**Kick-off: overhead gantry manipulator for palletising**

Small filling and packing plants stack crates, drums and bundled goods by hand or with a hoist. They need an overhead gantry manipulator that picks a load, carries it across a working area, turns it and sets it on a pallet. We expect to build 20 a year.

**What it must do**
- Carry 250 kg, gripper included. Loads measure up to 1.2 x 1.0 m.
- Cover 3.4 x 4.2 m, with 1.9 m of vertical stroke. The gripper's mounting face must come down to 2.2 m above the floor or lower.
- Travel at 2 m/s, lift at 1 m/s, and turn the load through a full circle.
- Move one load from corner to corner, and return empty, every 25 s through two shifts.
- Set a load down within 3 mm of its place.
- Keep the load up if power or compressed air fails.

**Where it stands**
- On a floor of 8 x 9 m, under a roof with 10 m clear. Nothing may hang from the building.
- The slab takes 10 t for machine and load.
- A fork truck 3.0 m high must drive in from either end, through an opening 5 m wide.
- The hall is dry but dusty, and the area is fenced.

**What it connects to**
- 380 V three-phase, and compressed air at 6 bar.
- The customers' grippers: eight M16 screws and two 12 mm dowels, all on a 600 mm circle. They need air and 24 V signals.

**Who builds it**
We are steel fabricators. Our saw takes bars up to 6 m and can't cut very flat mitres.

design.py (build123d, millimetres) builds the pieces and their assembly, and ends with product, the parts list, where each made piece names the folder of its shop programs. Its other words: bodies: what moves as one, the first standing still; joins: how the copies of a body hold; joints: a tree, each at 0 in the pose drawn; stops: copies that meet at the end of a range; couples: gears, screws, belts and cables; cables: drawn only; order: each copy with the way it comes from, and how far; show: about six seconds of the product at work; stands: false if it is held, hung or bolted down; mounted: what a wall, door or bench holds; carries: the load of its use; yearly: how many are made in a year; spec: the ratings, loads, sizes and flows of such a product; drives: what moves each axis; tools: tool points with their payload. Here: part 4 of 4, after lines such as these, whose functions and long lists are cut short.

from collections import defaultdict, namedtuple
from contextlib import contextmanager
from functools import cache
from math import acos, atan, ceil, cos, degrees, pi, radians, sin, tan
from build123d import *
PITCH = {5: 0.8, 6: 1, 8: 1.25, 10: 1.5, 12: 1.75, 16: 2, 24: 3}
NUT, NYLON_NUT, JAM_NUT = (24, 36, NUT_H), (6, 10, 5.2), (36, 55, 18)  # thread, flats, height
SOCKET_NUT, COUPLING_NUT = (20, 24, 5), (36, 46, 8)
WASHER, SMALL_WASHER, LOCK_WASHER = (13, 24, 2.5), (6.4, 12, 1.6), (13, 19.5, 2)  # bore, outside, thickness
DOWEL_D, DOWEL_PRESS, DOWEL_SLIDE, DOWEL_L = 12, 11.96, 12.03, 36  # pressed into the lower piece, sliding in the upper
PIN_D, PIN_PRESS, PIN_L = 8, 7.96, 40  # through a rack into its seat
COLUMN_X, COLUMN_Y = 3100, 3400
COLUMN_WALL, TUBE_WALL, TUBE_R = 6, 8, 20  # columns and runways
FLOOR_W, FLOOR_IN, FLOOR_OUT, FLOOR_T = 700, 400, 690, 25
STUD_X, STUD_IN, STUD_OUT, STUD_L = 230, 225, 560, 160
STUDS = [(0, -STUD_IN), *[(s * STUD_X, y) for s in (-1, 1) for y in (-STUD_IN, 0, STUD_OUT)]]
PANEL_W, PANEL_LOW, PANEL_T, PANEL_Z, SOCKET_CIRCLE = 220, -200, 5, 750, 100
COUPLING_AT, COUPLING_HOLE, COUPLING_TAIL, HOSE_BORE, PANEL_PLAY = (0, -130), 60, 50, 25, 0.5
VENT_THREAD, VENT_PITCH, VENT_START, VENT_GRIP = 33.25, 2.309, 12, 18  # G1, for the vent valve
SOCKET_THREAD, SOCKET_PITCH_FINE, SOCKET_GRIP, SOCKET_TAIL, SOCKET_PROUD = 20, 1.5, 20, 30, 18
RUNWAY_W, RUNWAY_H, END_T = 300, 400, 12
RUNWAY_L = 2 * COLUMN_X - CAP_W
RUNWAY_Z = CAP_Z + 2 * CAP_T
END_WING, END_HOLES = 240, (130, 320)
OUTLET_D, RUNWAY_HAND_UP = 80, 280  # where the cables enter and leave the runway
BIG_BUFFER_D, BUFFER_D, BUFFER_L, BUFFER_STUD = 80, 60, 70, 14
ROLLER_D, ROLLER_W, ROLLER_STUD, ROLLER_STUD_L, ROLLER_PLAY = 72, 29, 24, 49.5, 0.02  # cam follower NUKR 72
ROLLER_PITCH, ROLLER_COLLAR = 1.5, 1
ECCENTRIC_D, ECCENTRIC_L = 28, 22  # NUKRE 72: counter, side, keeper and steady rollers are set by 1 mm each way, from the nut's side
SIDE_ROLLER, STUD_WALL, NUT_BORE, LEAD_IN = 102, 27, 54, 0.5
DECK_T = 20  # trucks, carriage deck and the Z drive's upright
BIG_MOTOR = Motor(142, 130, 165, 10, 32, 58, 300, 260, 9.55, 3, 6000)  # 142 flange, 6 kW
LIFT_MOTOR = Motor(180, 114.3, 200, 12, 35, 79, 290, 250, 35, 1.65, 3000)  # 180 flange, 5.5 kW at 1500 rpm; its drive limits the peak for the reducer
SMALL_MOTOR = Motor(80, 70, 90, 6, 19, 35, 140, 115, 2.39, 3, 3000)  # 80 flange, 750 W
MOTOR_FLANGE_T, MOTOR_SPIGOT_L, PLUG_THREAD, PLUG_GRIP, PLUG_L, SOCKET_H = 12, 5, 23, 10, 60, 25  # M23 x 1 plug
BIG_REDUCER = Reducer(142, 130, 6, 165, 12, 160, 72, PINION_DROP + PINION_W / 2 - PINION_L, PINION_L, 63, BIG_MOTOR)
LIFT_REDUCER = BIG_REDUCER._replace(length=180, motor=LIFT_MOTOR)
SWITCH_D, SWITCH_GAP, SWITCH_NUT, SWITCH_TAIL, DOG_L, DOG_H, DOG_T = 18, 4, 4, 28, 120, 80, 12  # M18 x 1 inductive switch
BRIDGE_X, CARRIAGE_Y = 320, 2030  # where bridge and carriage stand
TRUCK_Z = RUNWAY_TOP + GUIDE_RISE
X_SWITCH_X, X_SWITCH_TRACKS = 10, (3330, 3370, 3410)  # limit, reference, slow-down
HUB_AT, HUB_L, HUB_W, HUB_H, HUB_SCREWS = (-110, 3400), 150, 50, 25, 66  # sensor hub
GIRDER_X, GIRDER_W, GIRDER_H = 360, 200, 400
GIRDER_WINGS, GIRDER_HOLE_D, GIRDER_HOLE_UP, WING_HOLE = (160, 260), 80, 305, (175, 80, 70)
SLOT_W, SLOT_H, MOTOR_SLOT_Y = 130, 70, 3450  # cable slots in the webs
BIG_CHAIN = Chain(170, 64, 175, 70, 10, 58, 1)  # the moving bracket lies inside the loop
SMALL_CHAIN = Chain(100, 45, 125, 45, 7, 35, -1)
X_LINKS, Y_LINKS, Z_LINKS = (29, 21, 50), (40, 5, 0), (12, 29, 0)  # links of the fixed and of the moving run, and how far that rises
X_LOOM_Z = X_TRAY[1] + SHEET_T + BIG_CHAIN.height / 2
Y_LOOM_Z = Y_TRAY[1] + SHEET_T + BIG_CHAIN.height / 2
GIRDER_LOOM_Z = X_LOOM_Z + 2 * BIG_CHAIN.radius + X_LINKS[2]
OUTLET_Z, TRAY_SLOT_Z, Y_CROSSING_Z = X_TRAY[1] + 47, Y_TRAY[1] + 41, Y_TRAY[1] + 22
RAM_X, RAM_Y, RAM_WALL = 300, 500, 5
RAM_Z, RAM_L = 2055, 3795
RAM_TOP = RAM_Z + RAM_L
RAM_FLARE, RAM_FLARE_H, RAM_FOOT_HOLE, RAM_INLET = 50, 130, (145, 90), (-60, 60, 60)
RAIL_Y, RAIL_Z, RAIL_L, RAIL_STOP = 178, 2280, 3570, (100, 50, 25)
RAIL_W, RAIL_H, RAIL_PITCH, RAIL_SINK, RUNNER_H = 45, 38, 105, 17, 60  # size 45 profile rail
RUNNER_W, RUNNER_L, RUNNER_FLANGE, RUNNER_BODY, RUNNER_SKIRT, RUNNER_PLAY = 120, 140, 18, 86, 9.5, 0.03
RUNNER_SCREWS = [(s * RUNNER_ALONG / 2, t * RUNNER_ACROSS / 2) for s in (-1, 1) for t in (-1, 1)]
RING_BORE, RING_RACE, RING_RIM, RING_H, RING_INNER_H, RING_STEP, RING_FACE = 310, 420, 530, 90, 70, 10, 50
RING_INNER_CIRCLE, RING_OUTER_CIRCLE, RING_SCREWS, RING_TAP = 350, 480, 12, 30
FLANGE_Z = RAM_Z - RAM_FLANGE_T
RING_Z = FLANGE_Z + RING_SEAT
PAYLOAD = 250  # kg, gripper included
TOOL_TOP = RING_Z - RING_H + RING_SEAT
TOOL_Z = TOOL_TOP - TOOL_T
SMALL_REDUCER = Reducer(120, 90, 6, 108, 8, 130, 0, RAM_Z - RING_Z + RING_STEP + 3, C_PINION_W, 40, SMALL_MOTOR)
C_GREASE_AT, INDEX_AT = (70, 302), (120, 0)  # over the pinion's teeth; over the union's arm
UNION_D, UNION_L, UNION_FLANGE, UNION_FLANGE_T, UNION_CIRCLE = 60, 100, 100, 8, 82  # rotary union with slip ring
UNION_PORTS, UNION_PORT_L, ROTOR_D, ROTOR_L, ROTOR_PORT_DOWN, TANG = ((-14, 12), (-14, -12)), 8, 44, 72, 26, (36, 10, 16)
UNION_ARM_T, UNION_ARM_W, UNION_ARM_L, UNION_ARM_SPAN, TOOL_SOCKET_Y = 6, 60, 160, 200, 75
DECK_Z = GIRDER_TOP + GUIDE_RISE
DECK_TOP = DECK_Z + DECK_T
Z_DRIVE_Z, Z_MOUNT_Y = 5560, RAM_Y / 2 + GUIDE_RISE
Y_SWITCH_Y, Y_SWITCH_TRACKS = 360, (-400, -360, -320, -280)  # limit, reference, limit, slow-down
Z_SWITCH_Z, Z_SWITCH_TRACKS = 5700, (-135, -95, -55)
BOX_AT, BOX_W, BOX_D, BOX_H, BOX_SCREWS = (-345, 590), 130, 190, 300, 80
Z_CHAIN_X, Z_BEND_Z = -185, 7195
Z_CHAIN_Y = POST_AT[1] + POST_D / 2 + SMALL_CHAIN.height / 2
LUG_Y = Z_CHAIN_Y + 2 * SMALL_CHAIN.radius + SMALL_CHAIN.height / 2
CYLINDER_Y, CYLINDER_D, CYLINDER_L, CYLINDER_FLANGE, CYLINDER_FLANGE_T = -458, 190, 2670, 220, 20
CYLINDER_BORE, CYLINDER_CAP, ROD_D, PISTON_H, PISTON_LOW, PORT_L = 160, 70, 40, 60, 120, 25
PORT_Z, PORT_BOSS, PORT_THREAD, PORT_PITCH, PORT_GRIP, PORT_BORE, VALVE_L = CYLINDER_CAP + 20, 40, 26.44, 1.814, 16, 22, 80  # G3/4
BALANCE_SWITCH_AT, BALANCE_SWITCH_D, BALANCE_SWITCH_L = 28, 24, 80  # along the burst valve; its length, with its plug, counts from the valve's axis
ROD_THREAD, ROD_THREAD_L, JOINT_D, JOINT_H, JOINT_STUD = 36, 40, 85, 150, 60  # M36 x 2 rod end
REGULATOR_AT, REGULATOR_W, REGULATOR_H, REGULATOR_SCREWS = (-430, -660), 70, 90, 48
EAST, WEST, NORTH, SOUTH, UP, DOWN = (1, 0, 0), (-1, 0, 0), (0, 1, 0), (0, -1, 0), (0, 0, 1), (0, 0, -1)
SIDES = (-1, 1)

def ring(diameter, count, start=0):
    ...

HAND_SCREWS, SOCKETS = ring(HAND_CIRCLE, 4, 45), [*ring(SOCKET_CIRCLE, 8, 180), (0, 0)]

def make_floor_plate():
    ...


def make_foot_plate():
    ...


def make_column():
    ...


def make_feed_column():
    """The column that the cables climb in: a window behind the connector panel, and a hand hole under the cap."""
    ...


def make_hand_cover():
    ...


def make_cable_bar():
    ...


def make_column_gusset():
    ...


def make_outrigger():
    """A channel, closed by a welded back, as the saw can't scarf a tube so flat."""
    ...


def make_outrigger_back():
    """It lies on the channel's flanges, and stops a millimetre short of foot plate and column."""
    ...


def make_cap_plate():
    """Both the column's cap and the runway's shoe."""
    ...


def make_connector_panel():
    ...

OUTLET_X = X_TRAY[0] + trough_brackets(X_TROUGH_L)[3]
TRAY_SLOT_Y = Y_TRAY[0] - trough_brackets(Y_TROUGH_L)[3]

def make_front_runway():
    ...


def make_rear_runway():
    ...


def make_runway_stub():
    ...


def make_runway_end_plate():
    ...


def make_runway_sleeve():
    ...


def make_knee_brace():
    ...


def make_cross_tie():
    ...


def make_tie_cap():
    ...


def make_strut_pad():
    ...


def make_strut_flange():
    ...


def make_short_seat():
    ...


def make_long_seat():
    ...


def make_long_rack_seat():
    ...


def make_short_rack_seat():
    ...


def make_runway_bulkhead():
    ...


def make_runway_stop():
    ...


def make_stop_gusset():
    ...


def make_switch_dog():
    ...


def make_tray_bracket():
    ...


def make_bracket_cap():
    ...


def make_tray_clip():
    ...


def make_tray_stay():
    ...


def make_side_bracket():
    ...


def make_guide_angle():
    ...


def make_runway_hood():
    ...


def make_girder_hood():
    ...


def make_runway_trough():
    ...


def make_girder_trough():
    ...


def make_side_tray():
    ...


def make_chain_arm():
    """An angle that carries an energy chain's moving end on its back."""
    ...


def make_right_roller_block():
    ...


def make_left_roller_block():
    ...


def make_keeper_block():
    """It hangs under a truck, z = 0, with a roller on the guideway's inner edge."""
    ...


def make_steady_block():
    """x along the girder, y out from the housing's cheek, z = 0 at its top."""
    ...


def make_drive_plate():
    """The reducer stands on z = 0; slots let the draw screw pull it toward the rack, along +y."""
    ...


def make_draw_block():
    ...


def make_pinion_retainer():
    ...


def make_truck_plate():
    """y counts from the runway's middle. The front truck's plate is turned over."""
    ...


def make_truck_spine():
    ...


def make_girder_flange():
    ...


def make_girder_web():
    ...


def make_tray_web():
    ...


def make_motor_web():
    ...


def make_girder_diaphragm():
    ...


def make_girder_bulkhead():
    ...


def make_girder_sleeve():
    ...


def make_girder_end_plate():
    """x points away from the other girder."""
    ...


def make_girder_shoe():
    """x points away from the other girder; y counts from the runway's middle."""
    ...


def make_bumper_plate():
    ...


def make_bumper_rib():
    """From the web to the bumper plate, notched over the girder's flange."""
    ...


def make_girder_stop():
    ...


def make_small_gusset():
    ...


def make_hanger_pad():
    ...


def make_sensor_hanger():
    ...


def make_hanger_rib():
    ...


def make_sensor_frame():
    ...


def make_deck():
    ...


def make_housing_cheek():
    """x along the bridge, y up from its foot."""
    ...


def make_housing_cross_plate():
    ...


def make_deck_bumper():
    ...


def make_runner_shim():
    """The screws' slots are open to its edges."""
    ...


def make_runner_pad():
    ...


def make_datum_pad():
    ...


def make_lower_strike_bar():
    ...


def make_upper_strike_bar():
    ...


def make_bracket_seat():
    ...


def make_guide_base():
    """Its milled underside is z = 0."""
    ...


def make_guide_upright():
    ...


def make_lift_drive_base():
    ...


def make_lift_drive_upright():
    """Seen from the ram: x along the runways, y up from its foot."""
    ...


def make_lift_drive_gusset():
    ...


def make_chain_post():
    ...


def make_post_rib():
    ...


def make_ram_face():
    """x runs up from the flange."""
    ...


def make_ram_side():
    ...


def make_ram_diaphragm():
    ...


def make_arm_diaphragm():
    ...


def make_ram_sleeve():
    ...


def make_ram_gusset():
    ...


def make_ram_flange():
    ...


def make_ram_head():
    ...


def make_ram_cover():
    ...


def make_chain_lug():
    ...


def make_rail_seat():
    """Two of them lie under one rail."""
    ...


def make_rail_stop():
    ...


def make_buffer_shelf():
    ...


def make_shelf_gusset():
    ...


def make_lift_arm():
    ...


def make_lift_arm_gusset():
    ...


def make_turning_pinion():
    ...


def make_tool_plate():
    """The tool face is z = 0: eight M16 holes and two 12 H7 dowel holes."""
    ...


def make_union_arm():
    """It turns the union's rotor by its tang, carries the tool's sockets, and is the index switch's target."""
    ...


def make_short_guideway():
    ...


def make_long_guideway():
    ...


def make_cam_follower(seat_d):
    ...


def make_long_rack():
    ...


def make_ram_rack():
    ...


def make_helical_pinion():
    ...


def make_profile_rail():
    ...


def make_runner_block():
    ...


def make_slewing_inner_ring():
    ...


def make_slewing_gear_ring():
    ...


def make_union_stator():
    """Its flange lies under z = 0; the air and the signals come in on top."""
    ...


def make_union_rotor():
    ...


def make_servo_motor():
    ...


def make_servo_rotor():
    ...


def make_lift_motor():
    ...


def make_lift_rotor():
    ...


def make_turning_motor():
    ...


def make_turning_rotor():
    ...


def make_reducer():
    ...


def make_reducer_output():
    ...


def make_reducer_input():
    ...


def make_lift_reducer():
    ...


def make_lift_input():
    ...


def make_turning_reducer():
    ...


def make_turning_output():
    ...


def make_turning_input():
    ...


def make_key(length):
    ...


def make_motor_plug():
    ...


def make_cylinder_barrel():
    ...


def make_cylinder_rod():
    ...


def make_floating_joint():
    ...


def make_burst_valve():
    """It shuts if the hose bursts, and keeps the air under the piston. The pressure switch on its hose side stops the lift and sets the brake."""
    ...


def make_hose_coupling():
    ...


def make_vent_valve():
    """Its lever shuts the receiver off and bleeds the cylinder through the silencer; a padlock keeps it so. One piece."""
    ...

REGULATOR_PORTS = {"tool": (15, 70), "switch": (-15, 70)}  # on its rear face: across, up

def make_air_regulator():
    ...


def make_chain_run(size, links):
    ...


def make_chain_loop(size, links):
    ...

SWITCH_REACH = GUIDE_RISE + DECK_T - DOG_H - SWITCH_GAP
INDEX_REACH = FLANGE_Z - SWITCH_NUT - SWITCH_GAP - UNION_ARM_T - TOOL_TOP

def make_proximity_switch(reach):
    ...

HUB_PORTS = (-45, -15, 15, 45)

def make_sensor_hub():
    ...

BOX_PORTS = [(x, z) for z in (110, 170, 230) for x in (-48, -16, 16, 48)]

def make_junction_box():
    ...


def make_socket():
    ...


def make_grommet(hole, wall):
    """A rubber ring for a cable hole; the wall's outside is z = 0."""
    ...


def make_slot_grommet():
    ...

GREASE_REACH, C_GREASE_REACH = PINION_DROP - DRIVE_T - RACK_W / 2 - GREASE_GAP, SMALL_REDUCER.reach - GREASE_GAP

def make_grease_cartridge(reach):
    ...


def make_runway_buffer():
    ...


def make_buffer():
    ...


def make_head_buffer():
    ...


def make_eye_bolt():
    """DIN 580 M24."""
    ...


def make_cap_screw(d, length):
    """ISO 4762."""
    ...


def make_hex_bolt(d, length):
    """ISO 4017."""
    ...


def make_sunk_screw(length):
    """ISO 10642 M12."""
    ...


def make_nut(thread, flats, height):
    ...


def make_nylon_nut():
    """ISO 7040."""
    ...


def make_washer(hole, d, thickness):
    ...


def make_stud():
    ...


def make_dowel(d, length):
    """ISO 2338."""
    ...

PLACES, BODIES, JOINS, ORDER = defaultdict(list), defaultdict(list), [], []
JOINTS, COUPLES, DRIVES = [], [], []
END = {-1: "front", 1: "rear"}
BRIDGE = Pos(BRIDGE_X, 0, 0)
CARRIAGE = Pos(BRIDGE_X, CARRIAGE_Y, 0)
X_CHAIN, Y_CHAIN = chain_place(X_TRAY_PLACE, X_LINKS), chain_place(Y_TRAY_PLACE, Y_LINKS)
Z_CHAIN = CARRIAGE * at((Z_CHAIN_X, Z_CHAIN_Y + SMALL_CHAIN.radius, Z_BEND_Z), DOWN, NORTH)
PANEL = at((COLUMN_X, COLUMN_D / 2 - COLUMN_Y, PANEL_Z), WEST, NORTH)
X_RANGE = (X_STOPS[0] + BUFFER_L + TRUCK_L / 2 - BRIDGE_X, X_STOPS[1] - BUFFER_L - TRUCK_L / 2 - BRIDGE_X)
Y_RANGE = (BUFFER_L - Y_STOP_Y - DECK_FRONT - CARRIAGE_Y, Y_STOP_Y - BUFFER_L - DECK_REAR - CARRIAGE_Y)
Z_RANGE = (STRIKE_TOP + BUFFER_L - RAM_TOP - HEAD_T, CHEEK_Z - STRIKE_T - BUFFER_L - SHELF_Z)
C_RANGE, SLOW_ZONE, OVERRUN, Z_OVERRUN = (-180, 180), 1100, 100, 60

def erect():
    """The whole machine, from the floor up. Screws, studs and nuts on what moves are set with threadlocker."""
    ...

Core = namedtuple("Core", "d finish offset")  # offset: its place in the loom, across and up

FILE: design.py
SERVO, SIGNAL, AIR = "orange rubber", "black rubber", "blue plastic"
LOOM = {"X front": Core(15, SERVO, (-8, -17)), "X rear": Core(15, SERVO, (8, -17)), "Y": Core(15, SERVO, (-25, -4)), "Z": Core(15, SERVO, (-24, 12)),
        "C": Core(11, SERVO, (25, 11)), "front hub": Core(8, SIGNAL, (-21, -19)), "rear hub": Core(8, SIGNAL, (21, -19)), "box": Core(8, SIGNAL, (17.5, 21)),
        "air": Core(12, AIR, (25, -4)), "balance": Core(33, SIGNAL, (0, 7))}
LOOM_BEND, BRANCH_BEND, CORE_BEND, RAM_LOOM_BEND, RAM_LOOM_Y = 125, 85, 3.3, 56, -160  # CORE_BEND: in diameters
RAM_LOOM = {"index": -18, "signals": -8, "air": 3, "C": 16}  # places across the ram's chain


def lead(corners, across=UP, offset=(0, 0)):
    """Points and headings along a line through corners (body, point, radius), shifted to a core's place in the loom."""
    ways = [(Vector(b[1]) - Vector(a[1])).normalized() for a, b in zip(corners, corners[1:])]
    side, points = Vector(across), []
    for (body, corner, radius), before, after in zip(corners, ways[:1] + ways, ways + ways[-1:]):
        angle = before.get_angle(after)
        for share in (0, 0.5, 1) if angle > 1 else (0,):
            spin = lambda v: v.rotate(Axis((0, 0, 0), before.cross(after)), angle * share) if share else v
            inward = before.cross(after).cross(before).normalized() if angle > 1 else Vector()
            point = Vector(corner) - before * radius * tan(radians(angle) / 2) + (inward - spin(inward)) * radius
            point += spin(side) * offset[0] + spin(before).cross(spin(side)) * offset[1]
            if not points or (point - points[-1][1]).length > 2:
                points.append((body, point, spin(before)))
        side = spin(side)
    return points


def onward(points, d, *moves, frame=Pos()):
    """A single cable goes on from its last point through corners in a frame; None keeps a coordinate."""
    body, corner, _ = points[-1]
    corners = [(body, corner, 0)]
    for move in moves:
        corner = Vector(*[old if new is None else new + zero for old, new, zero in zip(corner, move, frame.position)])
        corners.append((body, corner, CORE_BEND * d))
    return points[:-1] + lead(corners)


def loop(chain, size, body, links):
    """The corners of an energy chain's loop."""
    spot = lambda x, z: (chain * Pos(x, 0, z)).position
    corners = [(-size.radius, -size.radius), (-size.radius, size.radius), (size.pitch, size.radius), ((links[1] - 2) * size.pitch, size.radius + links[2])]
    return [(body, spot(*corner), size.radius) for corner in corners]


def cables():
    way_z, girder_x = RUNWAY_Z + END_HOLES[1], BRIDGE_X - GIRDER_X
    x_chain_y, y_chain_x, y_run_z = X_CHAIN.position.Y, Y_CHAIN.position.X, Y_LOOM_Z + 2 * BIG_CHAIN.radius
    bends = lambda body, *points: [(body, point, LOOM_BEND) for point in points]
    trunk = [*bends("frame", (COLUMN_X, -COLUMN_Y, 2 * PANEL_Z), (COLUMN_X, -COLUMN_Y, way_z), (RUNWAY_L / 2 - 200, -COLUMN_Y, way_z), (OUTLET_X + 300, -COLUMN_Y, OUTLET_Z),
                    (OUTLET_X, -COLUMN_Y, OUTLET_Z), (OUTLET_X, x_chain_y, OUTLET_Z), (OUTLET_X - 300, x_chain_y, OUTLET_Z), (OUTLET_X - 600, x_chain_y, X_LOOM_Z)),
             *loop(X_CHAIN, BIG_CHAIN, "bridge", X_LINKS), *bends("bridge", (girder_x, x_chain_y, GIRDER_LOOM_Z))]
    to_truck = lambda sy: trunk + [("bridge", (girder_x + x, sy * MOTOR_SLOT_Y, GIRDER_LOOM_Z), BRANCH_BEND) for x in (0, GIRDER_W / 2 + 20)]
    to_deck = [*trunk, *bends("bridge", (girder_x, TRAY_SLOT_Y - 900, GIRDER_LOOM_Z), (girder_x, TRAY_SLOT_Y - 300, Y_CROSSING_Z), (girder_x, TRAY_SLOT_Y, Y_CROSSING_Z),
                              (y_chain_x, TRAY_SLOT_Y, Y_CROSSING_Z), (y_chain_x, TRAY_SLOT_Y + 300, Y_CROSSING_Z), (y_chain_x, TRAY_SLOT_Y + 600, Y_LOOM_Z)),
               *loop(Y_CHAIN, BIG_CHAIN, "carriage", Y_LINKS), *bends("carriage", (y_chain_x, CARRIAGE_Y - 500, y_run_z), (y_chain_x + 140, CARRIAGE_Y - 500, y_run_z))]
    inlet_z = RAM_TOP - RAM_INLET[1]
    to_ram = [("carriage", (CARRIAGE * Pos(Z_CHAIN_X, Z_CHAIN_Y, DECK_TOP + 500)).position, 0), *loop(Z_CHAIN, SMALL_CHAIN, "ram", Z_LINKS),
              *[("ram", (CARRIAGE * Pos(*p)).position, RAM_LOOM_BEND) for p in ((Z_CHAIN_X, LUG_Y - SMALL_CHAIN.height / 2, inlet_z), (RAM_INLET[0], LUG_Y - SMALL_CHAIN.height / 2, inlet_z),
                                                                                (RAM_INLET[0], RAM_LOOM_Y, inlet_z), (RAM_INLET[0], RAM_LOOM_Y, RAM_Z + 700))]]
    plug = lambda k: (PLACES["Motor plug"][k] * Pos(0, 0, PLUG_L)).position
    start = lambda body, place, point: [(body, (place * Pos(*point)).position, None)]
    box_port = lambda k: (BOX_AT[0] + BOX_PORTS[k][0], BOX_AT[1] - BOX_D / 2 - 20, DECK_TOP + BOX_PORTS[k][1])
    air_port = lambda use: (REGULATOR_AT[0] + REGULATOR_PORTS[use][0], REGULATOR_AT[1] + REGULATOR_W / 2 + 10, DECK_TOP + REGULATOR_PORTS[use][1])
    runs = []

    def from_panel(name, route):
        core, tails = LOOM[name], [*[(*socket, PANEL_T - SOCKET_TAIL) for socket in SOCKETS], (*COUPLING_AT, PANEL_T - COUPLING_TAIL)]
        tail = tails[list(LOOM).index(name)]
        rise = onward(start("frame", PANEL, tail), core.d, (None, tail[1] / 2 - COLUMN_Y, None), (None, None, PANEL_Z + 300))
        return rise + lead(route, NORTH, core.offset)

    def run(name, points, *moves, frame=CARRIAGE, d=None):
        d = d or LOOM[name].d
        runs.append({"d": d, "finish": LOOM[name].finish, "through": [[body, [round(v, 2) for v in point], [round(v, 4) for v in way]] for body, point, way in onward(points, d, *moves, frame=frame)]})

    def down_the_ram(points, d, use, *moves):
        rise = onward(points, d, *moves, (Z_CHAIN_X + RAM_LOOM[use], Z_CHAIN_Y, None), (None, None, DECK_TOP + 350), frame=CARRIAGE)
        return rise + lead(to_ram, EAST, (RAM_LOOM[use], 0))

    hub_z = TRUCK_Z + DECK_T + HUB_H + 30
    for k, sy in enumerate(SIDES):
        tail, hub_y = plug(k), [sy * (HUB_AT[1] + y) for y in HUB_PORTS]
        run(f"X {END[sy]}", from_panel(f"X {END[sy]}", to_truck(sy)), (tail.X - 100, None, None), (None, None, tail.Z), (None, tail.Y, None), (tail.X, None, None), frame=Pos())
        run(f"{END[sy]} hub", from_panel(f"{END[sy]} hub", to_truck(sy)), (HUB_AT[0] - 90, None, None), (HUB_AT[0], hub_y[-1], None), (None, None, hub_z), frame=BRIDGE)
        for track, y in zip(X_SWITCH_TRACKS, hub_y):
            run("box", start("bridge", BRIDGE, (X_SWITCH_X, sy * track, TRUCK_Z + DECK_T + SWITCH_TAIL)), (None, None, hub_z + 40), (HUB_AT[0], y, None), (None, None, hub_z), frame=BRIDGE, d=5)
    on_deck = DECK_TOP + 12
    y_tail, z_tail, c_tail = (plug(k) - CARRIAGE.position for k in (2, 3, 4))
    run("Y", from_panel("Y", to_deck), (-560, None, None), (-480, -310, on_deck), (400, None, None), (None, 150, None), (y_tail.X, 290, None), (None, None, y_tail.Z), (None, y_tail.Y, None))
    run("Z", from_panel("Z", to_deck), (-480, None, None), (None, 0, None), (None, z_tail.Y, z_tail.Z), (z_tail.X, None, None))
    run("box", from_panel("box", to_deck), (-600, None, None), (-500, None, DECK_TOP + 190), (box_port(4)[0], None, None), (None, 0, None), (None, 300, box_port(4)[2]), box_port(4))
    run("air", from_panel("air", to_deck), (-600, None, None), (-530, REGULATOR_AT[1], DECK_TOP + 175), (*REGULATOR_AT, None), (None, None, DECK_TOP + REGULATOR_H + 15))
    run("balance", from_panel("balance", to_deck), (-420, None, None), (-260, CYLINDER_Y, DECK_TOP + PORT_Z), (-CYLINDER_D / 2 - PORT_L - VALVE_L, None, None))
    run("box", start("carriage", CARRIAGE, box_port(7)), (None, 420, None), (-245, 340, DECK_TOP + 60), (None, 300, None), (air_port("switch")[0], None, None), (None, 0, air_port("switch")[2]), air_port("switch"), d=5)
    run("box", start("carriage", CARRIAGE, box_port(8)), (None, CYLINDER_Y, None), (-CYLINDER_D / 2 - PORT_L - BALANCE_SWITCH_AT, None, None), (None, None, DECK_TOP + PORT_Z + BALANCE_SWITCH_L), d=5)
    for k, track in enumerate(Y_SWITCH_TRACKS):
        run("box", start("carriage", CARRIAGE, (track, Y_SWITCH_Y, DECK_TOP + SWITCH_TAIL)), (None, None, box_port(k)[2]), box_port(k), d=5)
    for k, track in enumerate(Z_SWITCH_TRACKS):
        tail, port = Z_MOUNT_Y + DECK_T + SWITCH_TAIL, box_port(11 - k)
        run("box", start("carriage", CARRIAGE, (track, tail, Z_SWITCH_Z)), (None, tail + 18 + 7 * k, None), (port[0], None, None), (None, None, port[2]), port, d=5)
    turning = down_the_ram(from_panel("C", to_deck), LOOM["C"].d, "C", (-620, None, None), (-520, -560, DECK_TOP + 35), (-280, None, None), (-240, Z_CHAIN_Y, None))
    run("C", turning, (None, None, RAM_Z + 600), (0, None, RAM_Z + 480), (None, None, RAM_Z + RAM_FOOT_HOLE[0]), (0, 100, None), (None, RAM_Y / 2 + 45, None), (c_tail.X + 60, None, None), (None, None, c_tail.Z), (None, c_tail.Y, None), (c_tail.X, None, None))
    to_post = lambda port, d, use, *moves: down_the_ram(start("carriage", CARRIAGE, port), d, use, *moves)
    tool_air = to_post(air_port("tool"), 8, "air", (None, Z_CHAIN_Y, None))
    tool_signals = to_post(box_port(5), 8, "signals", (None, 300, None), (None, Z_CHAIN_Y, DECK_TOP + 160))
    for name, points, port, side in zip(("air", "box"), (tool_air, tool_signals), UNION_PORTS, SIDES):
        run(name, points, (None, None, RAM_Z + 420), (*port, RAM_Z + 170), (None, None, FLANGE_Z + UNION_L + UNION_PORT_L), d=8)
        run(name, start("tool", CARRIAGE, (0, side * TOOL_SOCKET_Y, TOOL_TOP + SOCKET_TAIL)), (None, None, FLANGE_Z - ROTOR_PORT_DOWN), (None, side * (ROTOR_D / 2 + UNION_PORT_L), None), d=8)
    index = to_post(box_port(6), 5, "index", (None, 300, None), (None, Z_CHAIN_Y, DECK_TOP + 200))
    run("box", index, (None, None, RAM_Z + 420), (None, -60, RAM_Z + 70), (INDEX_AT[0], None, None), (None, INDEX_AT[1], None), (None, None, FLANGE_Z - SWITCH_NUT + SWITCH_TAIL), d=5)
    return runs


erect()

# Screws: thread and length.
CAP_SCREWS = {
    "Guideway screw": (12, 30), "Rack screw": (8, 35), "Rail screw": (12, 35), "Runner screw": (12, 35), "Block screw": (16, 45), "Long block screw": (16, 60),
    "Shoe screw": (16, 35), "Bracket screw": (12, 35), "Steady screw": (12, 100), "Drive screw": (12, 40), "Reducer screw": (12, 25), "Draw screw": (8, 40),
    "Servo motor screw": (10, 30), "Turning motor screw": (6, 25), "Turning reducer screw": (8, 40), "Slewing screw": (12, 90), "Hanger screw": (12, 25),
    "Chain screw": (6, 10), "Trough screw": (6, 16), "Panel screw": (6, 12), "Box screw": (6, 16), "Cover screw": (12, 30), "Cylinder screw": (16, 40),
    "Lift motor screw": (12, 30), "Hub screw": (6, 35), "Guide screw": (12, 40), "Union screw": (6, 20)}
HEX_BOLTS = {"Earth screw": (6, 10), "Cap bolt": (24, 80), "Strut bolt": (16, 30), "Pinion bolt": (12, 25)}
TOOL_SCREW_L = 40

if __name__ == "__main__":
    placed = lambda name, piece: [place * piece for place in PLACES[name]]
    assembly = Compound(children=[
        *placed("Floor plate", make_floor_plate()),  # Floor plate
        *placed("Foot plate", make_foot_plate()),  # Foot plate
        *placed("Column", make_column()),  # Column
        *placed("Feed column", make_feed_column()),  # Feed column
        *placed("Column gusset", make_column_gusset()),  # Column gusset
        *placed("Outrigger", make_outrigger()),  # Outrigger
        *placed("Outrigger back", make_outrigger_back()),  # Outrigger back
        *placed("Cap plate", make_cap_plate()),  # Cap plate
        *placed("Connector panel", make_connector_panel()),  # Connector panel
        *placed("Hand cover", make_hand_cover()),  # Hand cover
        *placed("Cable bar", make_cable_bar()),  # Cable bar
        *placed("Front runway", make_front_runway()),  # Front runway
        *placed("Rear runway", make_rear_runway()),  # Rear runway
        *placed("Runway stub", make_runway_stub()),  # Runway stub
        *placed("Runway end plate", make_runway_end_plate()),  # Runway end plate
        *placed("Runway sleeve", make_runway_sleeve()),  # Runway sleeve
        *placed("Knee brace", make_knee_brace()),  # Knee brace
        *placed("Cross tie", make_cross_tie()),  # Cross tie
        *placed("Tie cap", make_tie_cap()),  # Tie cap
        *placed("Strut pad", make_strut_pad()),  # Strut pad
        *placed("Strut flange", make_strut_flange()),  # Strut flange
        *placed("Runway seat", make_short_seat()),  # Runway seat
        *placed("Runway rack seat", make_long_rack_seat()),  # Runway rack seat
        *placed("Runway middle seat", make_short_rack_seat()),  # Runway middle seat
        *placed("Runway bulkhead", make_runway_bulkhead()),  # Runway bulkhead
        *placed("Runway stop", make_runway_stop()),  # Runway stop
        *placed("Stop gusset", make_stop_gusset()),  # Stop gusset
        *placed("Runway dog", make_switch_dog()),  # Runway dog
        *placed("Switch dog", make_switch_dog()),  # Switch dog
        *placed("Runway bracket", make_tray_bracket()),  # Runway bracket
        *placed("Runway angle", make_guide_angle()),  # Runway angle
        *placed("Runway trough", make_runway_trough()),  # Runway trough
        *placed("Runway hood", make_runway_hood()),  # Runway hood
        *placed("Runway bracket cap", make_bracket_cap()),  # Runway bracket cap
        *placed("Tray clip", make_tray_clip()),  # Tray clip
        *placed("Tray stay", make_tray_stay()),  # Tray stay
        *placed("Right roller block", make_right_roller_block()),  # Right roller block
        *placed("Left roller block", make_left_roller_block()),  # Left roller block
        *placed("Keeper block", make_keeper_block()),  # Keeper block
        *placed("Truck plate", make_truck_plate()),  # Truck plate
        *placed("Truck spine", make_truck_spine()),  # Truck spine
        *placed("Draw block", make_draw_block()),  # Draw block
        *placed("Drive plate", make_drive_plate()),  # Drive plate
        *placed("Pinion retainer", make_pinion_retainer()),  # Pinion retainer
        *placed("Girder flange", make_girder_flange()),  # Girder flange
        *placed("Girder web", make_girder_web()),  # Girder web
        *placed("Tray web", make_tray_web()),  # Tray web
        *placed("Motor web", make_motor_web()),  # Motor web
        *placed("Girder diaphragm", make_girder_diaphragm()),  # Girder diaphragm
        *placed("Girder bulkhead", make_girder_bulkhead()),  # Girder bulkhead
        *placed("Girder sleeve", make_girder_sleeve()),  # Girder sleeve
        *placed("Girder end plate", make_girder_end_plate()),  # Girder end plate
        *placed("Girder shoe", make_girder_shoe()),  # Girder shoe
        *placed("Bumper plate", make_bumper_plate()),  # Bumper plate
        *placed("Bumper rib", make_bumper_rib()),  # Bumper rib
        *placed("Girder stop", make_girder_stop()),  # Girder stop
        *placed("Girder stop gusset", make_small_gusset()),  # Girder stop gusset
        *placed("Girder top seat", make_long_seat()),  # Girder top seat
        *placed("Girder bottom seat", make_short_seat()),  # Girder bottom seat
        *placed("Girder rack seat", make_long_rack_seat()),  # Girder rack seat
        *placed("Girder middle seat", make_short_rack_seat()),  # Girder middle seat
        *placed("Girder bracket", make_tray_bracket()),  # Girder bracket
        *placed("Girder angle", make_guide_angle()),  # Girder angle
        *placed("Girder trough", make_girder_trough()),  # Girder trough
        *placed("Girder hood", make_girder_hood()),  # Girder hood
        *placed("Girder bracket cap", make_bracket_cap()),  # Girder bracket cap
        *placed("Side bracket", make_side_bracket()),  # Side bracket
        *placed("Side tray", make_side_tray()),  # Side tray
        *placed("Chain arm", make_chain_arm()),  # Chain arm
        *placed("Hanger pad", make_hanger_pad()),  # Hanger pad
        *placed("Sensor hanger", make_sensor_hanger()),  # Sensor hanger
        *placed("Hanger rib", make_hanger_rib()),  # Hanger rib
        *placed("Sensor frame", make_sensor_frame()),  # Sensor frame
        *placed("Deck", make_deck()),  # Deck
        *placed("Deck bumper", make_deck_bumper()),  # Deck bumper
        *placed("Runner shim", make_runner_shim()),  # Runner shim
        *placed("Housing cheek", make_housing_cheek()),  # Housing cheek
        *placed("Housing cross plate", make_housing_cross_plate()),  # Housing cross plate
        *placed("Lower strike bar", make_lower_strike_bar()),  # Lower strike bar
        *placed("Cheek pad", make_runner_pad()),  # Cheek pad
        *placed("Cheek datum pad", make_datum_pad()),  # Cheek datum pad
        *placed("Bracket seat", make_bracket_seat()),  # Bracket seat
        *placed("Chain post", make_chain_post()),  # Chain post
        *placed("Post rib", make_post_rib()),  # Post rib
        *placed("Steady block", make_steady_block()),  # Steady block
        *placed("Guide base", make_guide_base()),  # Guide base
        *placed("Guide upright", make_guide_upright()),  # Guide upright
        *placed("Guide gusset", make_small_gusset()),  # Guide gusset
        *placed("Upper strike bar", make_upper_strike_bar()),  # Upper strike bar
        *placed("Upright pad", make_runner_pad()),  # Upright pad
        *placed("Upright datum pad", make_datum_pad()),  # Upright datum pad
        *placed("Lift drive base", make_lift_drive_base()),  # Lift drive base
        *placed("Lift drive upright", make_lift_drive_upright()),  # Lift drive upright
        *placed("Lift drive gusset", make_lift_drive_gusset()),  # Lift drive gusset
        *placed("Lift draw block", make_draw_block()),  # Lift draw block
        *placed("Ram face", make_ram_face()),  # Ram face
        *placed("Ram side", make_ram_side()),  # Ram side
        *placed("Ram diaphragm", make_ram_diaphragm()),  # Ram diaphragm
        *placed("Arm diaphragm", make_arm_diaphragm()),  # Arm diaphragm
        *placed("Ram sleeve", make_ram_sleeve()),  # Ram sleeve
        *placed("Ram gusset", make_ram_gusset()),  # Ram gusset
        *placed("Ram flange", make_ram_flange()),  # Ram flange
        *placed("Ram head", make_ram_head()),  # Ram head
        *placed("Ram cover", make_ram_cover()),  # Ram cover
        *placed("Chain lug", make_chain_lug()),  # Chain lug
        *placed("Rail seat", make_rail_seat()),  # Rail seat
        *placed("Rail stop", make_rail_stop()),  # Rail stop
        *placed("Ram rack seat", make_short_rack_seat()),  # Ram rack seat
        *placed("Buffer shelf", make_buffer_shelf()),  # Buffer shelf
        *placed("Shelf gusset", make_shelf_gusset()),  # Shelf gusset
        *placed("Lift arm", make_lift_arm()),  # Lift arm
        *placed("Lift arm gusset", make_lift_arm_gusset()),  # Lift arm gusset
        *placed("Turning pinion", make_turning_pinion()),  # Turning pinion
        *placed("Tool plate", make_tool_plate()),  # Tool plate
        *placed("Union arm", make_union_arm()),  # Union arm
        *placed("Short guideway", make_short_guideway()),  # Short guideway
        *placed("Long guideway", make_long_guideway()),  # Long guideway
        *placed("Cam follower", make_cam_follower(ROLLER_STUD)),  # Cam follower
        *placed("Eccentric follower", make_cam_follower(ECCENTRIC_D)),  # Eccentric follower
        *placed("Long rack", make_long_rack()),  # Long rack
        *placed("Ram rack", make_ram_rack()),  # Ram rack
        *placed("Helical pinion", make_helical_pinion()),  # Helical pinion
        *placed("Profile rail", make_profile_rail()),  # Profile rail
        *placed("Runner block", make_runner_block()),  # Runner block
        *placed("Slewing inner ring", make_slewing_inner_ring()),  # Slewing inner ring
        *placed("Slewing gear ring", make_slewing_gear_ring()),  # Slewing gear ring
        *placed("Union stator", make_union_stator()),  # Union stator
        *placed("Union rotor", make_union_rotor()),  # Union rotor
        *placed("Servo motor", make_servo_motor()),  # Servo motor
        *placed("Servo rotor", make_servo_rotor()),  # Servo rotor
        *placed("Travel reducer", make_reducer()),  # Travel reducer
        *placed("Travel output", make_reducer_output()),  # Travel output
        *placed("Travel input", make_reducer_input()),  # Travel input
        *placed("Lift motor", make_lift_motor()),  # Lift motor
        *placed("Lift rotor", make_lift_rotor()),  # Lift rotor
        *placed("Lift reducer", make_lift_reducer()),  # Lift reducer
        *placed("Lift output", make_reducer_output()),  # Lift output
        *placed("Lift input", make_lift_input()),  # Lift input
        *placed("Turning motor", make_turning_motor()),  # Turning motor
        *placed("Turning rotor", make_turning_rotor()),  # Turning rotor
        *placed("Turning reducer", make_turning_reducer()),  # Turning reducer
        *placed("Turning output", make_turning_output()),  # Turning output
        *placed("Turning input", make_turning_input()),  # Turning input
        *placed("Long key", make_key(BIG_REDUCER.key)),  # Long key
        *placed("Short key", make_key(SMALL_REDUCER.key)),  # Short key
        *placed("Motor plug", make_motor_plug()),  # Motor plug
        *placed("Cylinder barrel", make_cylinder_barrel()),  # Cylinder barrel
        *placed("Cylinder rod", make_cylinder_rod()),  # Cylinder rod
        *placed("Floating joint", make_floating_joint()),  # Floating joint
        *placed("Burst valve", make_burst_valve()),  # Burst valve
        *placed("Hose coupling", make_hose_coupling()),  # Hose coupling
        *placed("Vent valve", make_vent_valve()),  # Vent valve
        *placed("Air regulator", make_air_regulator()),  # Air regulator
        *placed("Runway chain run", make_chain_run(BIG_CHAIN, X_LINKS)),  # Runway chain run
        *placed("Runway chain loop", make_chain_loop(BIG_CHAIN, X_LINKS)),  # Runway chain loop
        *placed("Girder chain run", make_chain_run(BIG_CHAIN, Y_LINKS)),  # Girder chain run
        *placed("Girder chain loop", make_chain_loop(BIG_CHAIN, Y_LINKS)),  # Girder chain loop
        *placed("Ram chain run", make_chain_run(SMALL_CHAIN, Z_LINKS)),  # Ram chain run
        *placed("Ram chain loop", make_chain_loop(SMALL_CHAIN, Z_LINKS)),  # Ram chain loop
        *placed("Proximity switch", make_proximity_switch(SWITCH_REACH)),  # Proximity switch
        *placed("Index switch", make_proximity_switch(INDEX_REACH)),  # Index switch
        *placed("Sensor hub", make_sensor_hub()),  # Sensor hub
        *placed("Junction box", make_junction_box()),  # Junction box
        *placed("Servo socket", make_socket()),  # Servo socket
        *placed("Signal socket", make_socket()),  # Signal socket
        *placed("Air coupling", make_socket()),  # Air coupling
        *placed("Runway grommet", make_grommet(OUTLET_D, TUBE_WALL)),  # Runway grommet
        *placed("Ram grommet", make_grommet(RAM_INLET[2], RAM_WALL)),  # Ram grommet
        *placed("Girder grommet", make_grommet(GIRDER_HOLE_D, END_T)),  # Girder grommet
        *placed("Slot grommet", make_slot_grommet()),  # Slot grommet
        *placed("Grease cartridge", make_grease_cartridge(GREASE_REACH)),  # Grease cartridge
        *placed("Short grease cartridge", make_grease_cartridge(C_GREASE_REACH)),  # Short grease cartridge
        *placed("Runway buffer", make_runway_buffer()),  # Runway buffer
        *placed("Buffer", make_buffer()),  # Buffer
        *placed("Head buffer", make_head_buffer()),  # Head buffer
        *placed("Eye bolt", make_eye_bolt()),  # Eye bolt
        *placed("Foot stud", make_stud()),  # Foot stud
        *placed("Nut", make_nut(*NUT)),  # Nut
        *placed("Roller nut", make_nut(*NUT)),  # Roller nut
        *placed("Nylon nut", make_nylon_nut()),  # Nylon nut
        *placed("Jam nut", make_nut(*JAM_NUT)),  # Jam nut
        *placed("Socket nut", make_nut(*SOCKET_NUT)),  # Socket nut
        *placed("Coupling nut", make_nut(*COUPLING_NUT)),  # Coupling nut
        *placed("Washer", make_washer(*WASHER)),  # Washer
        *placed("Earth washer", make_washer(*SMALL_WASHER)),  # Earth washer
        *placed("Lock washer", make_washer(*LOCK_WASHER)),  # Lock washer
        *placed("Dowel", make_dowel(DOWEL_D, DOWEL_L)),  # Dowel
        *placed("Rack pin", make_dowel(PIN_D, PIN_L)),  # Rack pin
        *placed("Tool plate screw", make_sunk_screw(TOOL_SCREW_L)),  # Tool plate screw
        *placed("Guideway screw", make_cap_screw(*CAP_SCREWS["Guideway screw"])),  # Guideway screw
        *placed("Rack screw", make_cap_screw(*CAP_SCREWS["Rack screw"])),  # Rack screw
        *placed("Rail screw", make_cap_screw(*CAP_SCREWS["Rail screw"])),  # Rail screw
        *placed("Runner screw", make_cap_screw(*CAP_SCREWS["Runner screw"])),  # Runner screw
        *placed("Block screw", make_cap_screw(*CAP_SCREWS["Block screw"])),  # Block screw
        *placed("Long block screw", make_cap_screw(*CAP_SCREWS["Long block screw"])),  # Long block screw
        *placed("Shoe screw", make_cap_screw(*CAP_SCREWS["Shoe screw"])),  # Shoe screw
        *placed("Bracket screw", make_cap_screw(*CAP_SCREWS["Bracket screw"])),  # Bracket screw
        *placed("Steady screw", make_cap_screw(*CAP_SCREWS["Steady screw"])),  # Steady screw

        *placed("Drive screw", make_cap_screw(*CAP_SCREWS["Drive screw"])),  # Drive screw
        *placed("Reducer screw", make_cap_screw(*CAP_SCREWS["Reducer screw"])),  # Reducer screw
        *placed("Draw screw", make_cap_screw(*CAP_SCREWS["Draw screw"])),  # Draw screw
        *placed("Servo motor screw", make_cap_screw(*CAP_SCREWS["Servo motor screw"])),  # Servo motor screw
        *placed("Turning motor screw", make_cap_screw(*CAP_SCREWS["Turning motor screw"])),  # Turning motor screw
        *placed("Turning reducer screw", make_cap_screw(*CAP_SCREWS["Turning reducer screw"])),  # Turning reducer screw
        *placed("Slewing screw", make_cap_screw(*CAP_SCREWS["Slewing screw"])),  # Slewing screw
        *placed("Hanger screw", make_cap_screw(*CAP_SCREWS["Hanger screw"])),  # Hanger screw
        *placed("Chain screw", make_cap_screw(*CAP_SCREWS["Chain screw"])),  # Chain screw
        *placed("Trough screw", make_cap_screw(*CAP_SCREWS["Trough screw"])),  # Trough screw
        *placed("Panel screw", make_cap_screw(*CAP_SCREWS["Panel screw"])),  # Panel screw
        *placed("Box screw", make_cap_screw(*CAP_SCREWS["Box screw"])),  # Box screw
        *placed("Cover screw", make_cap_screw(*CAP_SCREWS["Cover screw"])),  # Cover screw
        *placed("Cylinder screw", make_cap_screw(*CAP_SCREWS["Cylinder screw"])),  # Cylinder screw
        *placed("Lift motor screw", make_cap_screw(*CAP_SCREWS["Lift motor screw"])),  # Lift motor screw
        *placed("Hub screw", make_cap_screw(*CAP_SCREWS["Hub screw"])),  # Hub screw
        *placed("Guide screw", make_cap_screw(*CAP_SCREWS["Guide screw"])),  # Guide screw
        *placed("Union screw", make_cap_screw(*CAP_SCREWS["Union screw"])),  # Union screw
        *placed("Earth screw", make_hex_bolt(*HEX_BOLTS["Earth screw"])),  # Earth screw
        *placed("Cap bolt", make_hex_bolt(*HEX_BOLTS["Cap bolt"])),  # Cap bolt
        *placed("Strut bolt", make_hex_bolt(*HEX_BOLTS["Strut bolt"])),  # Strut bolt
        *placed("Pinion bolt", make_hex_bolt(*HEX_BOLTS["Pinion bolt"])),  # Pinion bolt
    ])

PALE, ORANGE, CREAM, BLACKENED = "#bfc3b8 paint", "#dd8a2f paint", "#dad7bc paint", "blackened steel"
FINISHES = {
    PALE: [
        "Floor plate", "Foot plate", "Column", "Feed column", "Column gusset", "Outrigger", "Outrigger back", "Cap plate", "Connector panel",
        "Front runway", "Rear runway", "Runway stub", "Runway end plate", "Runway sleeve", "Knee brace", "Cross tie", "Tie cap", "Strut pad", "Strut flange",
        "Runway seat", "Runway rack seat", "Runway stop", "Stop gusset", "Runway dog", "Runway bracket", "Runway angle", "Runway trough", "Hand cover", "Cable bar",
        "Runway middle seat", "Runway bulkhead", "Runway hood", "Runway bracket cap", "Tray clip", "Tray stay"],
    ORANGE: [
        "Switch dog", "Truck plate", "Truck spine", "Draw block", "Girder flange", "Girder web", "Tray web", "Motor web", "Girder diaphragm", "Girder sleeve",
        "Girder end plate", "Girder shoe", "Bumper plate", "Bumper rib", "Girder stop", "Girder stop gusset", "Girder top seat", "Girder bottom seat", "Girder rack seat",
        "Girder bracket", "Girder angle", "Girder trough", "Side bracket", "Side tray", "Chain arm", "Hanger pad", "Sensor hanger", "Hanger rib", "Deck", "Deck bumper",
        "Housing cheek", "Housing cross plate", "Lower strike bar", "Chain post", "Ram face", "Ram side", "Ram diaphragm", "Ram sleeve", "Ram gusset", "Ram flange",
        "Ram head", "Ram cover", "Chain lug", "Rail seat", "Ram rack seat", "Buffer shelf", "Shelf gusset", "Lift arm", "Lift arm gusset", "Girder bulkhead",
        "Girder middle seat", "Girder hood", "Girder bracket cap", "Cheek pad", "Cheek datum pad", "Bracket seat", "Post rib", "Arm diaphragm", "Rail stop"],
    CREAM: [
        "Right roller block", "Left roller block", "Sensor frame", "Steady block", "Guide base", "Guide upright", "Guide gusset", "Upper strike bar", "Lift drive base",
        "Lift drive upright", "Lift drive gusset", "Lift draw block", "Tool plate", "Keeper block", "Upright pad", "Upright datum pad"],
    BLACKENED: [
        "Drive plate", "Pinion retainer", "Runner shim", "Turning pinion", "Union arm"],
}
SHARED = {  # one shape in two colours
    "Runway seat": "short_seat", "Runway rack seat": "long_rack_seat", "Runway dog": "switch_dog", "Runway bracket": "tray_bracket", "Runway angle": "guide_angle",
    "Girder stop gusset": "small_gusset", "Girder top seat": "long_seat", "Girder bottom seat": "short_seat", "Girder rack seat": "long_rack_seat",
    "Girder bracket": "tray_bracket", "Girder angle": "guide_angle", "Guide gusset": "small_gusset", "Lift draw block": "draw_block",
    "Runway middle seat": "short_rack_seat", "Girder middle seat": "short_rack_seat", "Ram rack seat": "short_rack_seat", "Runway bracket cap": "bracket_cap",
    "Girder bracket cap": "bracket_cap", "Cheek pad": "runner_pad", "Upright pad": "runner_pad", "Cheek datum pad": "datum_pad", "Upright datum pad": "datum_pad"}
STEEL = "mild steel S235"
GRADES = {"Turning pinion": "alloy steel 42CrMo4", "Pinion retainer": "steel C45", "Right roller block": "structural steel S355", "Left roller block": "structural steel S355"}


def thread(male, d, start, end, pitch=None):
    return {"male": male, "d": d, "pitch": pitch or PITCH[d], "from": list(start), "to": list(end)}


def tapped(d, points, z0, z1):
    return [thread(False, d, (x, y, z0), (x, y, z1)) for x, y in points]


def stem(d, length, pitch=None):
    return [thread(True, d, (0, 0, 0), (0, 0, -length), pitch)]


def made(name, finish, **more):
    return {"folder": SHARED.get(name, name.lower().replace(" ", "_")), "material": GRADES.get(name, STEEL), "finish": finish, **more}


def bought(name, finish="steel", material="steel", **more):
    return {"bought": name, "finish": finish, "material": material, **more}


def motor_pieces(kind, name, size, grams):
    socket = lambda out: (size.flange / 2 + SOCKET_H - out, 0, size.socket)
    return {f"{kind} motor": bought(name, "#c9ccd0 paint", "aluminium", grams=grams[0], threads=[thread(True, PLUG_THREAD, socket(0), socket(PLUG_GRIP), 1)]),
            f"{kind} rotor": bought(name, grams=grams[1])}


def reducer_pieces(kind, name, size, grams):
    end = 1 - size.reach - size.width
    taps = tapped(size.screw, ring(size.circle, 4, 45), 0, 25) + tapped(size.motor.screw, ring(size.motor.circle, 4, 45), size.length, size.length - 22)
    return {f"{kind} reducer": bought(name, "aluminium", grams=grams[0], threads=taps),
            f"{kind} output": bought(name, grams=grams[1], threads=tapped(12, [(0, 0)], end, end + 28)), f"{kind} input": bought(name, grams=grams[2])}


def chain_pieces(kind, name, grams):
    return {f"{kind} chain {part}": bought(name, "black plastic", "PA6-GF30", grams=mass) for part, mass in zip(("run", "loop"), grams)}


CYLINDER = "pneumatic balance cylinder 160 x 2470, rod 40, 10 bar, ports G3/4, with breather disc"
SLEWING = "four-point slewing ring bearing, sealed, centring bores H7, external gear module 4, 140 teeth"
UNION = "rotary union for air, 10 bar, with slip ring of 12 ways, 24 V 2 A"
SERVO_HAS = "absolute safety encoder and thermal protector"
roller_thread = [thread(True, ROLLER_STUD, (0, 0, -ROLLER_STUD_L), (0, 0, -STUD_WALL), ROLLER_PITCH)]
port = lambda depth: (depth - CYLINDER_D / 2 - PORT_L, 0, PORT_Z)
on_port = lambda out: [BRIDGE_X - out, CARRIAGE_Y + CYLINDER_Y, DECK_TOP + PORT_Z]
fine_nut = lambda name, size, pitch, *look: bought(name, *look, threads=[thread(False, size[0], (0, 0, 0), (0, 0, size[2]), pitch)])
socket_thread = stem(SOCKET_THREAD, SOCKET_GRIP, SOCKET_PITCH_FINE)
elastic = lambda name, finish, grams: bought(name, finish, "polyurethane", grams=grams, threads=stem(12, BUFFER_STUD))

product = {
    "name": "Overhead gantry manipulator",
    "yearly": 20,
    "pieces": {
        **{name: made(name, finish) for finish, names in FINISHES.items() for name in names},
        "Floor plate": made("Floor plate", PALE, threads=tapped(24, STUDS, FLOOR_T, 0)),
        "Short guideway": bought("flat guideway 80 x 25 x 2800, hardened and ground"),
        "Long guideway": bought("flat guideway 80 x 25 x 3150, hardened and ground"),
        "Cam follower": bought("cam follower bearing NUKR 72, sealed", threads=roller_thread),
        "Eccentric follower": bought("cam follower bearing NUKRE 72 with eccentric collar, sealed", threads=roller_thread),
        "Long rack": bought("helical rack module 3, 29 x 29 x 5125, hardened and ground", BLACKENED),
        "Ram rack": bought("helical rack module 3, 29 x 29 x 2750, hardened and ground", BLACKENED),
        "Helical pinion": bought("helical pinion module 3, 20 teeth, with hub, bore 32 H7 and keyway, case-hardened and ground"),
        "Profile rail": bought(f"profile guide rail size 45 x {RAIL_L}, hardened and ground"),
        "Runner block": bought("flanged linear ball bearing block size 45, with wipers", threads=tapped(12, RUNNER_SCREWS, RUNNER_H, RUNNER_H - RUNNER_FLANGE)),
        "Slewing inner ring": bought(SLEWING, BLACKENED),
        "Slewing gear ring": bought(SLEWING, BLACKENED, threads=tapped(12, ring(RING_OUTER_CIRCLE, RING_SCREWS, 15), -RING_H, RING_TAP - RING_H)),
        "Union stator": bought(UNION, "aluminium", "aluminium", grams=900),
        "Union rotor": bought(UNION, grams=1200),
        **motor_pieces("Servo", f"servo motor 400 V 6 kW 6000 rpm, 142 flange, with 24 V brake of 24 N m, {SERVO_HAS}", BIG_MOTOR, (13500, 6100)),
        **motor_pieces("Lift", f"servo motor 400 V 5.5 kW 1500 rpm, 3000 at most, 180 flange, with 24 V brake of 72 N m, {SERVO_HAS}", LIFT_MOTOR, (19500, 9000)),
        **motor_pieces("Turning", f"servo motor 400 V 750 W 3000 rpm, 80 flange, with 24 V brake, {SERVO_HAS}", SMALL_MOTOR, (2700, 800)),
        **reducer_pieces("Travel", "planetary reducer 142, ratio 10, 6000 rpm, sealed, with long bearing nose, shaft 32 and clamp hub", BIG_REDUCER, (9500, 4200, 1100)),
        **reducer_pieces("Lift", "planetary reducer 142, ratio 10, sealed, with long bearing nose, shaft 32 and clamp hub", LIFT_REDUCER, (11000, 4200, 1500)),
        **reducer_pieces("Turning", "planetary reducer 120, ratio 40, sealed, with clamp hub", SMALL_REDUCER, (5500, 2600, 400)),
        "Long key": bought(f"parallel key DIN 6885 A 10 x 8 x {BIG_REDUCER.key}"),
        "Short key": bought(f"parallel key DIN 6885 A 10 x 8 x {SMALL_REDUCER.key}"),
        "Motor plug": bought("keyed M23 hybrid servo plug, 30 A", "nickel", "brass", grams=140, threads=[thread(False, PLUG_THREAD, (0, 0, 0), (0, 0, PLUG_GRIP), 1)]),
        "Cylinder barrel": bought(CYLINDER, "#e6e8ea paint", "aluminium", grams=42000, threads=[thread(False, PORT_THREAD, port(0), port(PORT_GRIP + 3), PORT_PITCH)]),
        "Cylinder rod": bought(CYLINDER, "chrome", grams=31000, threads=stem(ROD_THREAD, ROD_THREAD_L, 2)),
        "Floating joint": bought("floating rod coupling M36 x 2", BLACKENED, threads=[*stem(ROD_THREAD, JOINT_STUD, 2), thread(False, ROD_THREAD, (0, 0, JOINT_H), (0, 0, JOINT_H - ROD_THREAD_L - 3), 2)]),
        "Burst valve": bought("hose-burst check valve G3/4, shuts at 30 litres a second, with hose tail 25 and, on the hose's side, a pressure switch 24 V set at 2 bar", "brass", "brass", threads=stem(PORT_THREAD, PORT_GRIP, PORT_PITCH)),
        "Hose coupling": bought("bulkhead hose coupling, bore 25, 10 bar", "nickel", "brass", threads=[
            *stem(COUPLING_NUT[0], SOCKET_GRIP, 2), thread(True, VENT_THREAD, (0, 0, VENT_START - 2), (0, 0, VENT_START + VENT_GRIP), VENT_PITCH)]),
        "Vent valve": bought("lockable 3/2 shut-off and vent valve G1, 10 bar, with throttled silencer", "nickel", "brass", grams=900, threads=[
            thread(False, VENT_THREAD, (0, 0, 0), (0, 0, VENT_GRIP + 4), VENT_PITCH)]),
        "Air regulator": bought("air filter regulator G1/4 with pressure switch 24 V", "dark grey paint", "aluminium", grams=1300),
        **chain_pieces("Runway", "energy chain 170 x 64, radius 175, 58 links, with end brackets and strain relief", (5200, 5100)),
        **chain_pieces("Girder", "energy chain 170 x 64, radius 175, 53 links, with end brackets and strain relief", (7400, 2400)),
        **chain_pieces("Ram", "energy chain 100 x 45, radius 125, 50 links, with end brackets and strain relief", (800, 2100)),
        "Proximity switch": bought("inductive safety proximity sensor M18, two channels, 24 V, with lead", "nickel", "brass", grams=120, threads=stem(SWITCH_D, SWITCH_REACH, 1)),
        "Index switch": bought("inductive proximity sensor M18, 24 V, with lead", "nickel", "brass", grams=120, threads=[
            thread(True, SWITCH_D, (0, 0, SWITCH_NUT), (0, 0, SWITCH_TAIL - 10), 1)]),
        "Sensor hub": bought("M12 sensor distributor 24 V, with plugs", "black plastic", "PA6-GF30", grams=180),
        "Junction box": bought("steel terminal box 190 x 130 x 300, with a safe bus I/O module 24 V, M12 sockets and plugs", ORANGE, grams=4200),
        "Servo socket": bought("keyed M23 hybrid panel socket, 30 A", "nickel", "brass", grams=90, threads=socket_thread),
        "Signal socket": bought("keyed 12-pole panel socket, 24 V 2 A", "nickel", "brass", grams=80, threads=socket_thread),
        "Air coupling": bought("bulkhead air coupling, 10 bar", "brass", "brass", grams=90, threads=socket_thread),
        "Runway grommet": bought("open rubber cable grommet 80, for 8 wall", "black rubber", "rubber EPDM"),
        "Ram grommet": bought("open rubber cable grommet 60, for 5 wall", "black rubber", "rubber EPDM"),
        "Girder grommet": bought("open rubber cable grommet 80, for 12 wall", "black rubber", "rubber EPDM"),
        "Slot grommet": bought("rubber grommet strip for 5 wall, laid round a slot", "black rubber", "rubber EPDM"),
        "Grease cartridge": bought("automatic grease cartridge 120 ml with nozzle", "grey plastic", "PA6", grams=250, threads=stem(12, 15)),
        "Short grease cartridge": bought("automatic grease cartridge 120 ml with short nozzle", "grey plastic", "PA6", grams=230, threads=stem(12, 15)),
        "Runway buffer": elastic("polyurethane rubber buffer 80 x 70, M12", "#b3202c rubber", 300),
        "Buffer": elastic("polyurethane rubber buffer 60 x 70, M12", "#c8222e rubber", 180),
        "Head buffer": elastic("polyurethane rubber buffer 160 x 90, M12", "#f0bf35 rubber", 1300),
        "Eye bolt": bought("eye bolt DIN 580 M24", "zinc steel", threads=stem(24, 36)),
        "Foot stud": {"bought": f"ROD M24x{STUD_L}", "finish": BLACKENED},
        "Nut": {"bought": "ISO4032 M24", "finish": BLACKENED},
        "Roller nut": {"bought": "ISO4032 M24x1.5", "finish": BLACKENED},
        "Nylon nut": {"bought": "ISO7040 M6"},
        "Jam nut": fine_nut("thin nut DIN 439 M36 x 2", JAM_NUT, 2, BLACKENED),
        "Socket nut": fine_nut("lock nut M20 x 1.5", SOCKET_NUT, SOCKET_PITCH_FINE, "nickel", "brass"),
        "Coupling nut": fine_nut("lock nut M36 x 2", COUPLING_NUT, 2, "nickel", "brass"),
        "Earth washer": {"bought": "ISO7089 M6"},
        "Lock washer": bought("wedge-locking washer pair M12", "zinc steel"),
        "Washer": {"bought": "ISO7089 M12"},
        "Dowel": {"bought": f"ISO2338 {DOWEL_D}x{DOWEL_L}"},
        "Rack pin": {"bought": f"ISO2338 {PIN_D}x{PIN_L}"},
        "Tool plate screw": {"bought": f"ISO10642 M12x{TOOL_SCREW_L}"},
        **{name: {"bought": f"ISO4762 M{d}x{length}"} for name, (d, length) in CAP_SCREWS.items()},
        **{name: {"bought": f"ISO4017 M{d}x{length}", "finish": BLACKENED} for name, (d, length) in HEX_BOLTS.items()},
    },
    "bodies": dict(BODIES),
    "joins": JOINS,
    "joints": [
        {"name": "X", "type": "slide", "on": "frame", "moves": "bridge", "at": [BRIDGE_X, 0, TRUCK_Z], "axis": EAST, "range": X_RANGE},
        {"name": "Y", "type": "slide", "on": "bridge", "moves": "carriage", "at": [BRIDGE_X, CARRIAGE_Y, DECK_Z], "axis": NORTH, "range": Y_RANGE},
        {"name": "Z", "type": "slide", "on": "carriage", "moves": "ram", "at": [BRIDGE_X, CARRIAGE_Y, DECK_Z], "axis": UP, "range": Z_RANGE},
        {"name": "C", "type": "hinge", "on": "ram", "moves": "tool", "at": [BRIDGE_X, CARRIAGE_Y, RING_Z - RING_H / 2], "axis": UP, "range": C_RANGE},
        *JOINTS,
    ],
    "stops": [
        {"joint": "X", "at": X_RANGE[0], "between": ["Bumper plate-1", "Runway buffer-1"]},
        {"joint": "X", "at": X_RANGE[1], "between": ["Bumper plate-3", "Runway buffer-3"]},
        {"joint": "Y", "at": Y_RANGE[0], "between": ["Deck bumper-1", "Buffer-1"]},
        {"joint": "Y", "at": Y_RANGE[1], "between": ["Deck bumper-3", "Buffer-2"]},
        {"joint": "Z", "at": Z_RANGE[0], "between": ["Buffer-10", "Upper strike bar-2"]},
        {"joint": "Z", "at": Z_RANGE[1], "between": ["Buffer-5", "Lower strike bar-1"]},
    ],
    "couples": sorted(COUPLES, key=lambda couple: "unit" in couple),
    # The balance cylinder carries 7.9 kN of the ram's 8.1; the Z drive moves it and lifts the payload, and it or its brake holds both if the air fails.
    # The two X drives are kept square by the controller. Loaded, X runs at 1.3 m/s2 and Y at 1.5 without rest, and at 2.5 for a quarter of the time;
    # each of their motors sees six to eight times its own inertia.
    "drives": DRIVES,
    "tools": [{"on": "Tool plate-1", "at": [BRIDGE_X, CARRIAGE_Y, TOOL_Z], "payload_kg": PAYLOAD}],
    "carries": [{"on": ["Tool plate-1"], "newtons": round(9.81 * PAYLOAD)}],
    # Supply: 380 V three-phase through a 50 A breaker, into a cabinet of its own (isolator, autotransformer 380 to 400 V of 35 kVA, filter, five fused servo drives, braking resistors, PLC,
    # two-channel safety controller), which is left out. The safety controller reads the motors' safety encoders, the slow-down and limit switches and the balance air's pressure switch;
    # these, its stop button and the site's fence brake all axes, set the brakes and take the torque off.
    #   Drive outputs, 400 V: X front, X rear and Y motors, 6 kW, 10 A rated and 30 A peak, and Z motor, 5.5 kW, 18 A and 30 A, each on a hybrid
    #     cable of 4 x 2.5 mm2; C motor, 750 W, 2 A and 6 A, on 4 x 1 mm2. Each also has a pair for the brake and one for encoder and thermal protector.
    #   24 V, 10 A, fused in the cabinet: five brakes of 1 A each, switched by their drives' brake outputs; three signal cables of 12 x 0.34 mm2:
    #     front hub (X minus limit and slow-down, X reference) and rear hub (X plus limit and slow-down, X squaring reference) to the safety controller,
    #     and the safe bus to the junction box (four Y and three Z switches, C index, the pressure switches of tool air and balance air, and the tool's signals).
    #   Balance air, 4.2 bar: the cylinder breathes 19 litres a second, through its burst valve, a hose of 25 bore and the vent valve, to and from
    #     a 500 litre receiver, which stands by the cabinet with its regulator, safety valve and pressure switch, and is left out with it.
    #   Tool air, 6 bar, 12 mm hose: to the regulator on the deck. It and the tool's signals cross C in the rotary union, to sockets in the tool plate's bore.
    #   Earth: a core in each servo cable, and a screw of its own on the feed column for the frame.
    # All of them run from the connector panel up the front right column, along the runway and through the energy chains.
    "cables": cables(),
    "order": ORDER,
    "show": [
        {"move": {"Z": 600}, "seconds": 1},
        {"move": {"X": 1500, "Y": -1800, "C": 90}, "seconds": 2.2},
        {"move": {"Z": 0}, "seconds": 1},
        {"move": {"Z": 600}, "seconds": 1},
        {"move": {"X": 0, "Y": 0, "C": -90}, "seconds": 2.2},
        {"move": {"Z": 0, "C": 0}, "seconds": 1},
    ],
    "stands": False,
    "mounted": [f"Floor plate-{k + 1}" for k in range(len(PLACES["Floor plate"]))],
    # The flow is the balance air's last stretch, from the hose's end through the burst valve to the chamber under the piston.
    "spec": {"grams": 7510000, "volts": 380,
             "flows": [{"of": "air", "bar": 4.2, "in": on_port(CYLINDER_D / 2 + PORT_L + VALVE_L - 5), "out": on_port(CYLINDER_BORE / 3), "bore": PORT_BORE - 4}]},
}
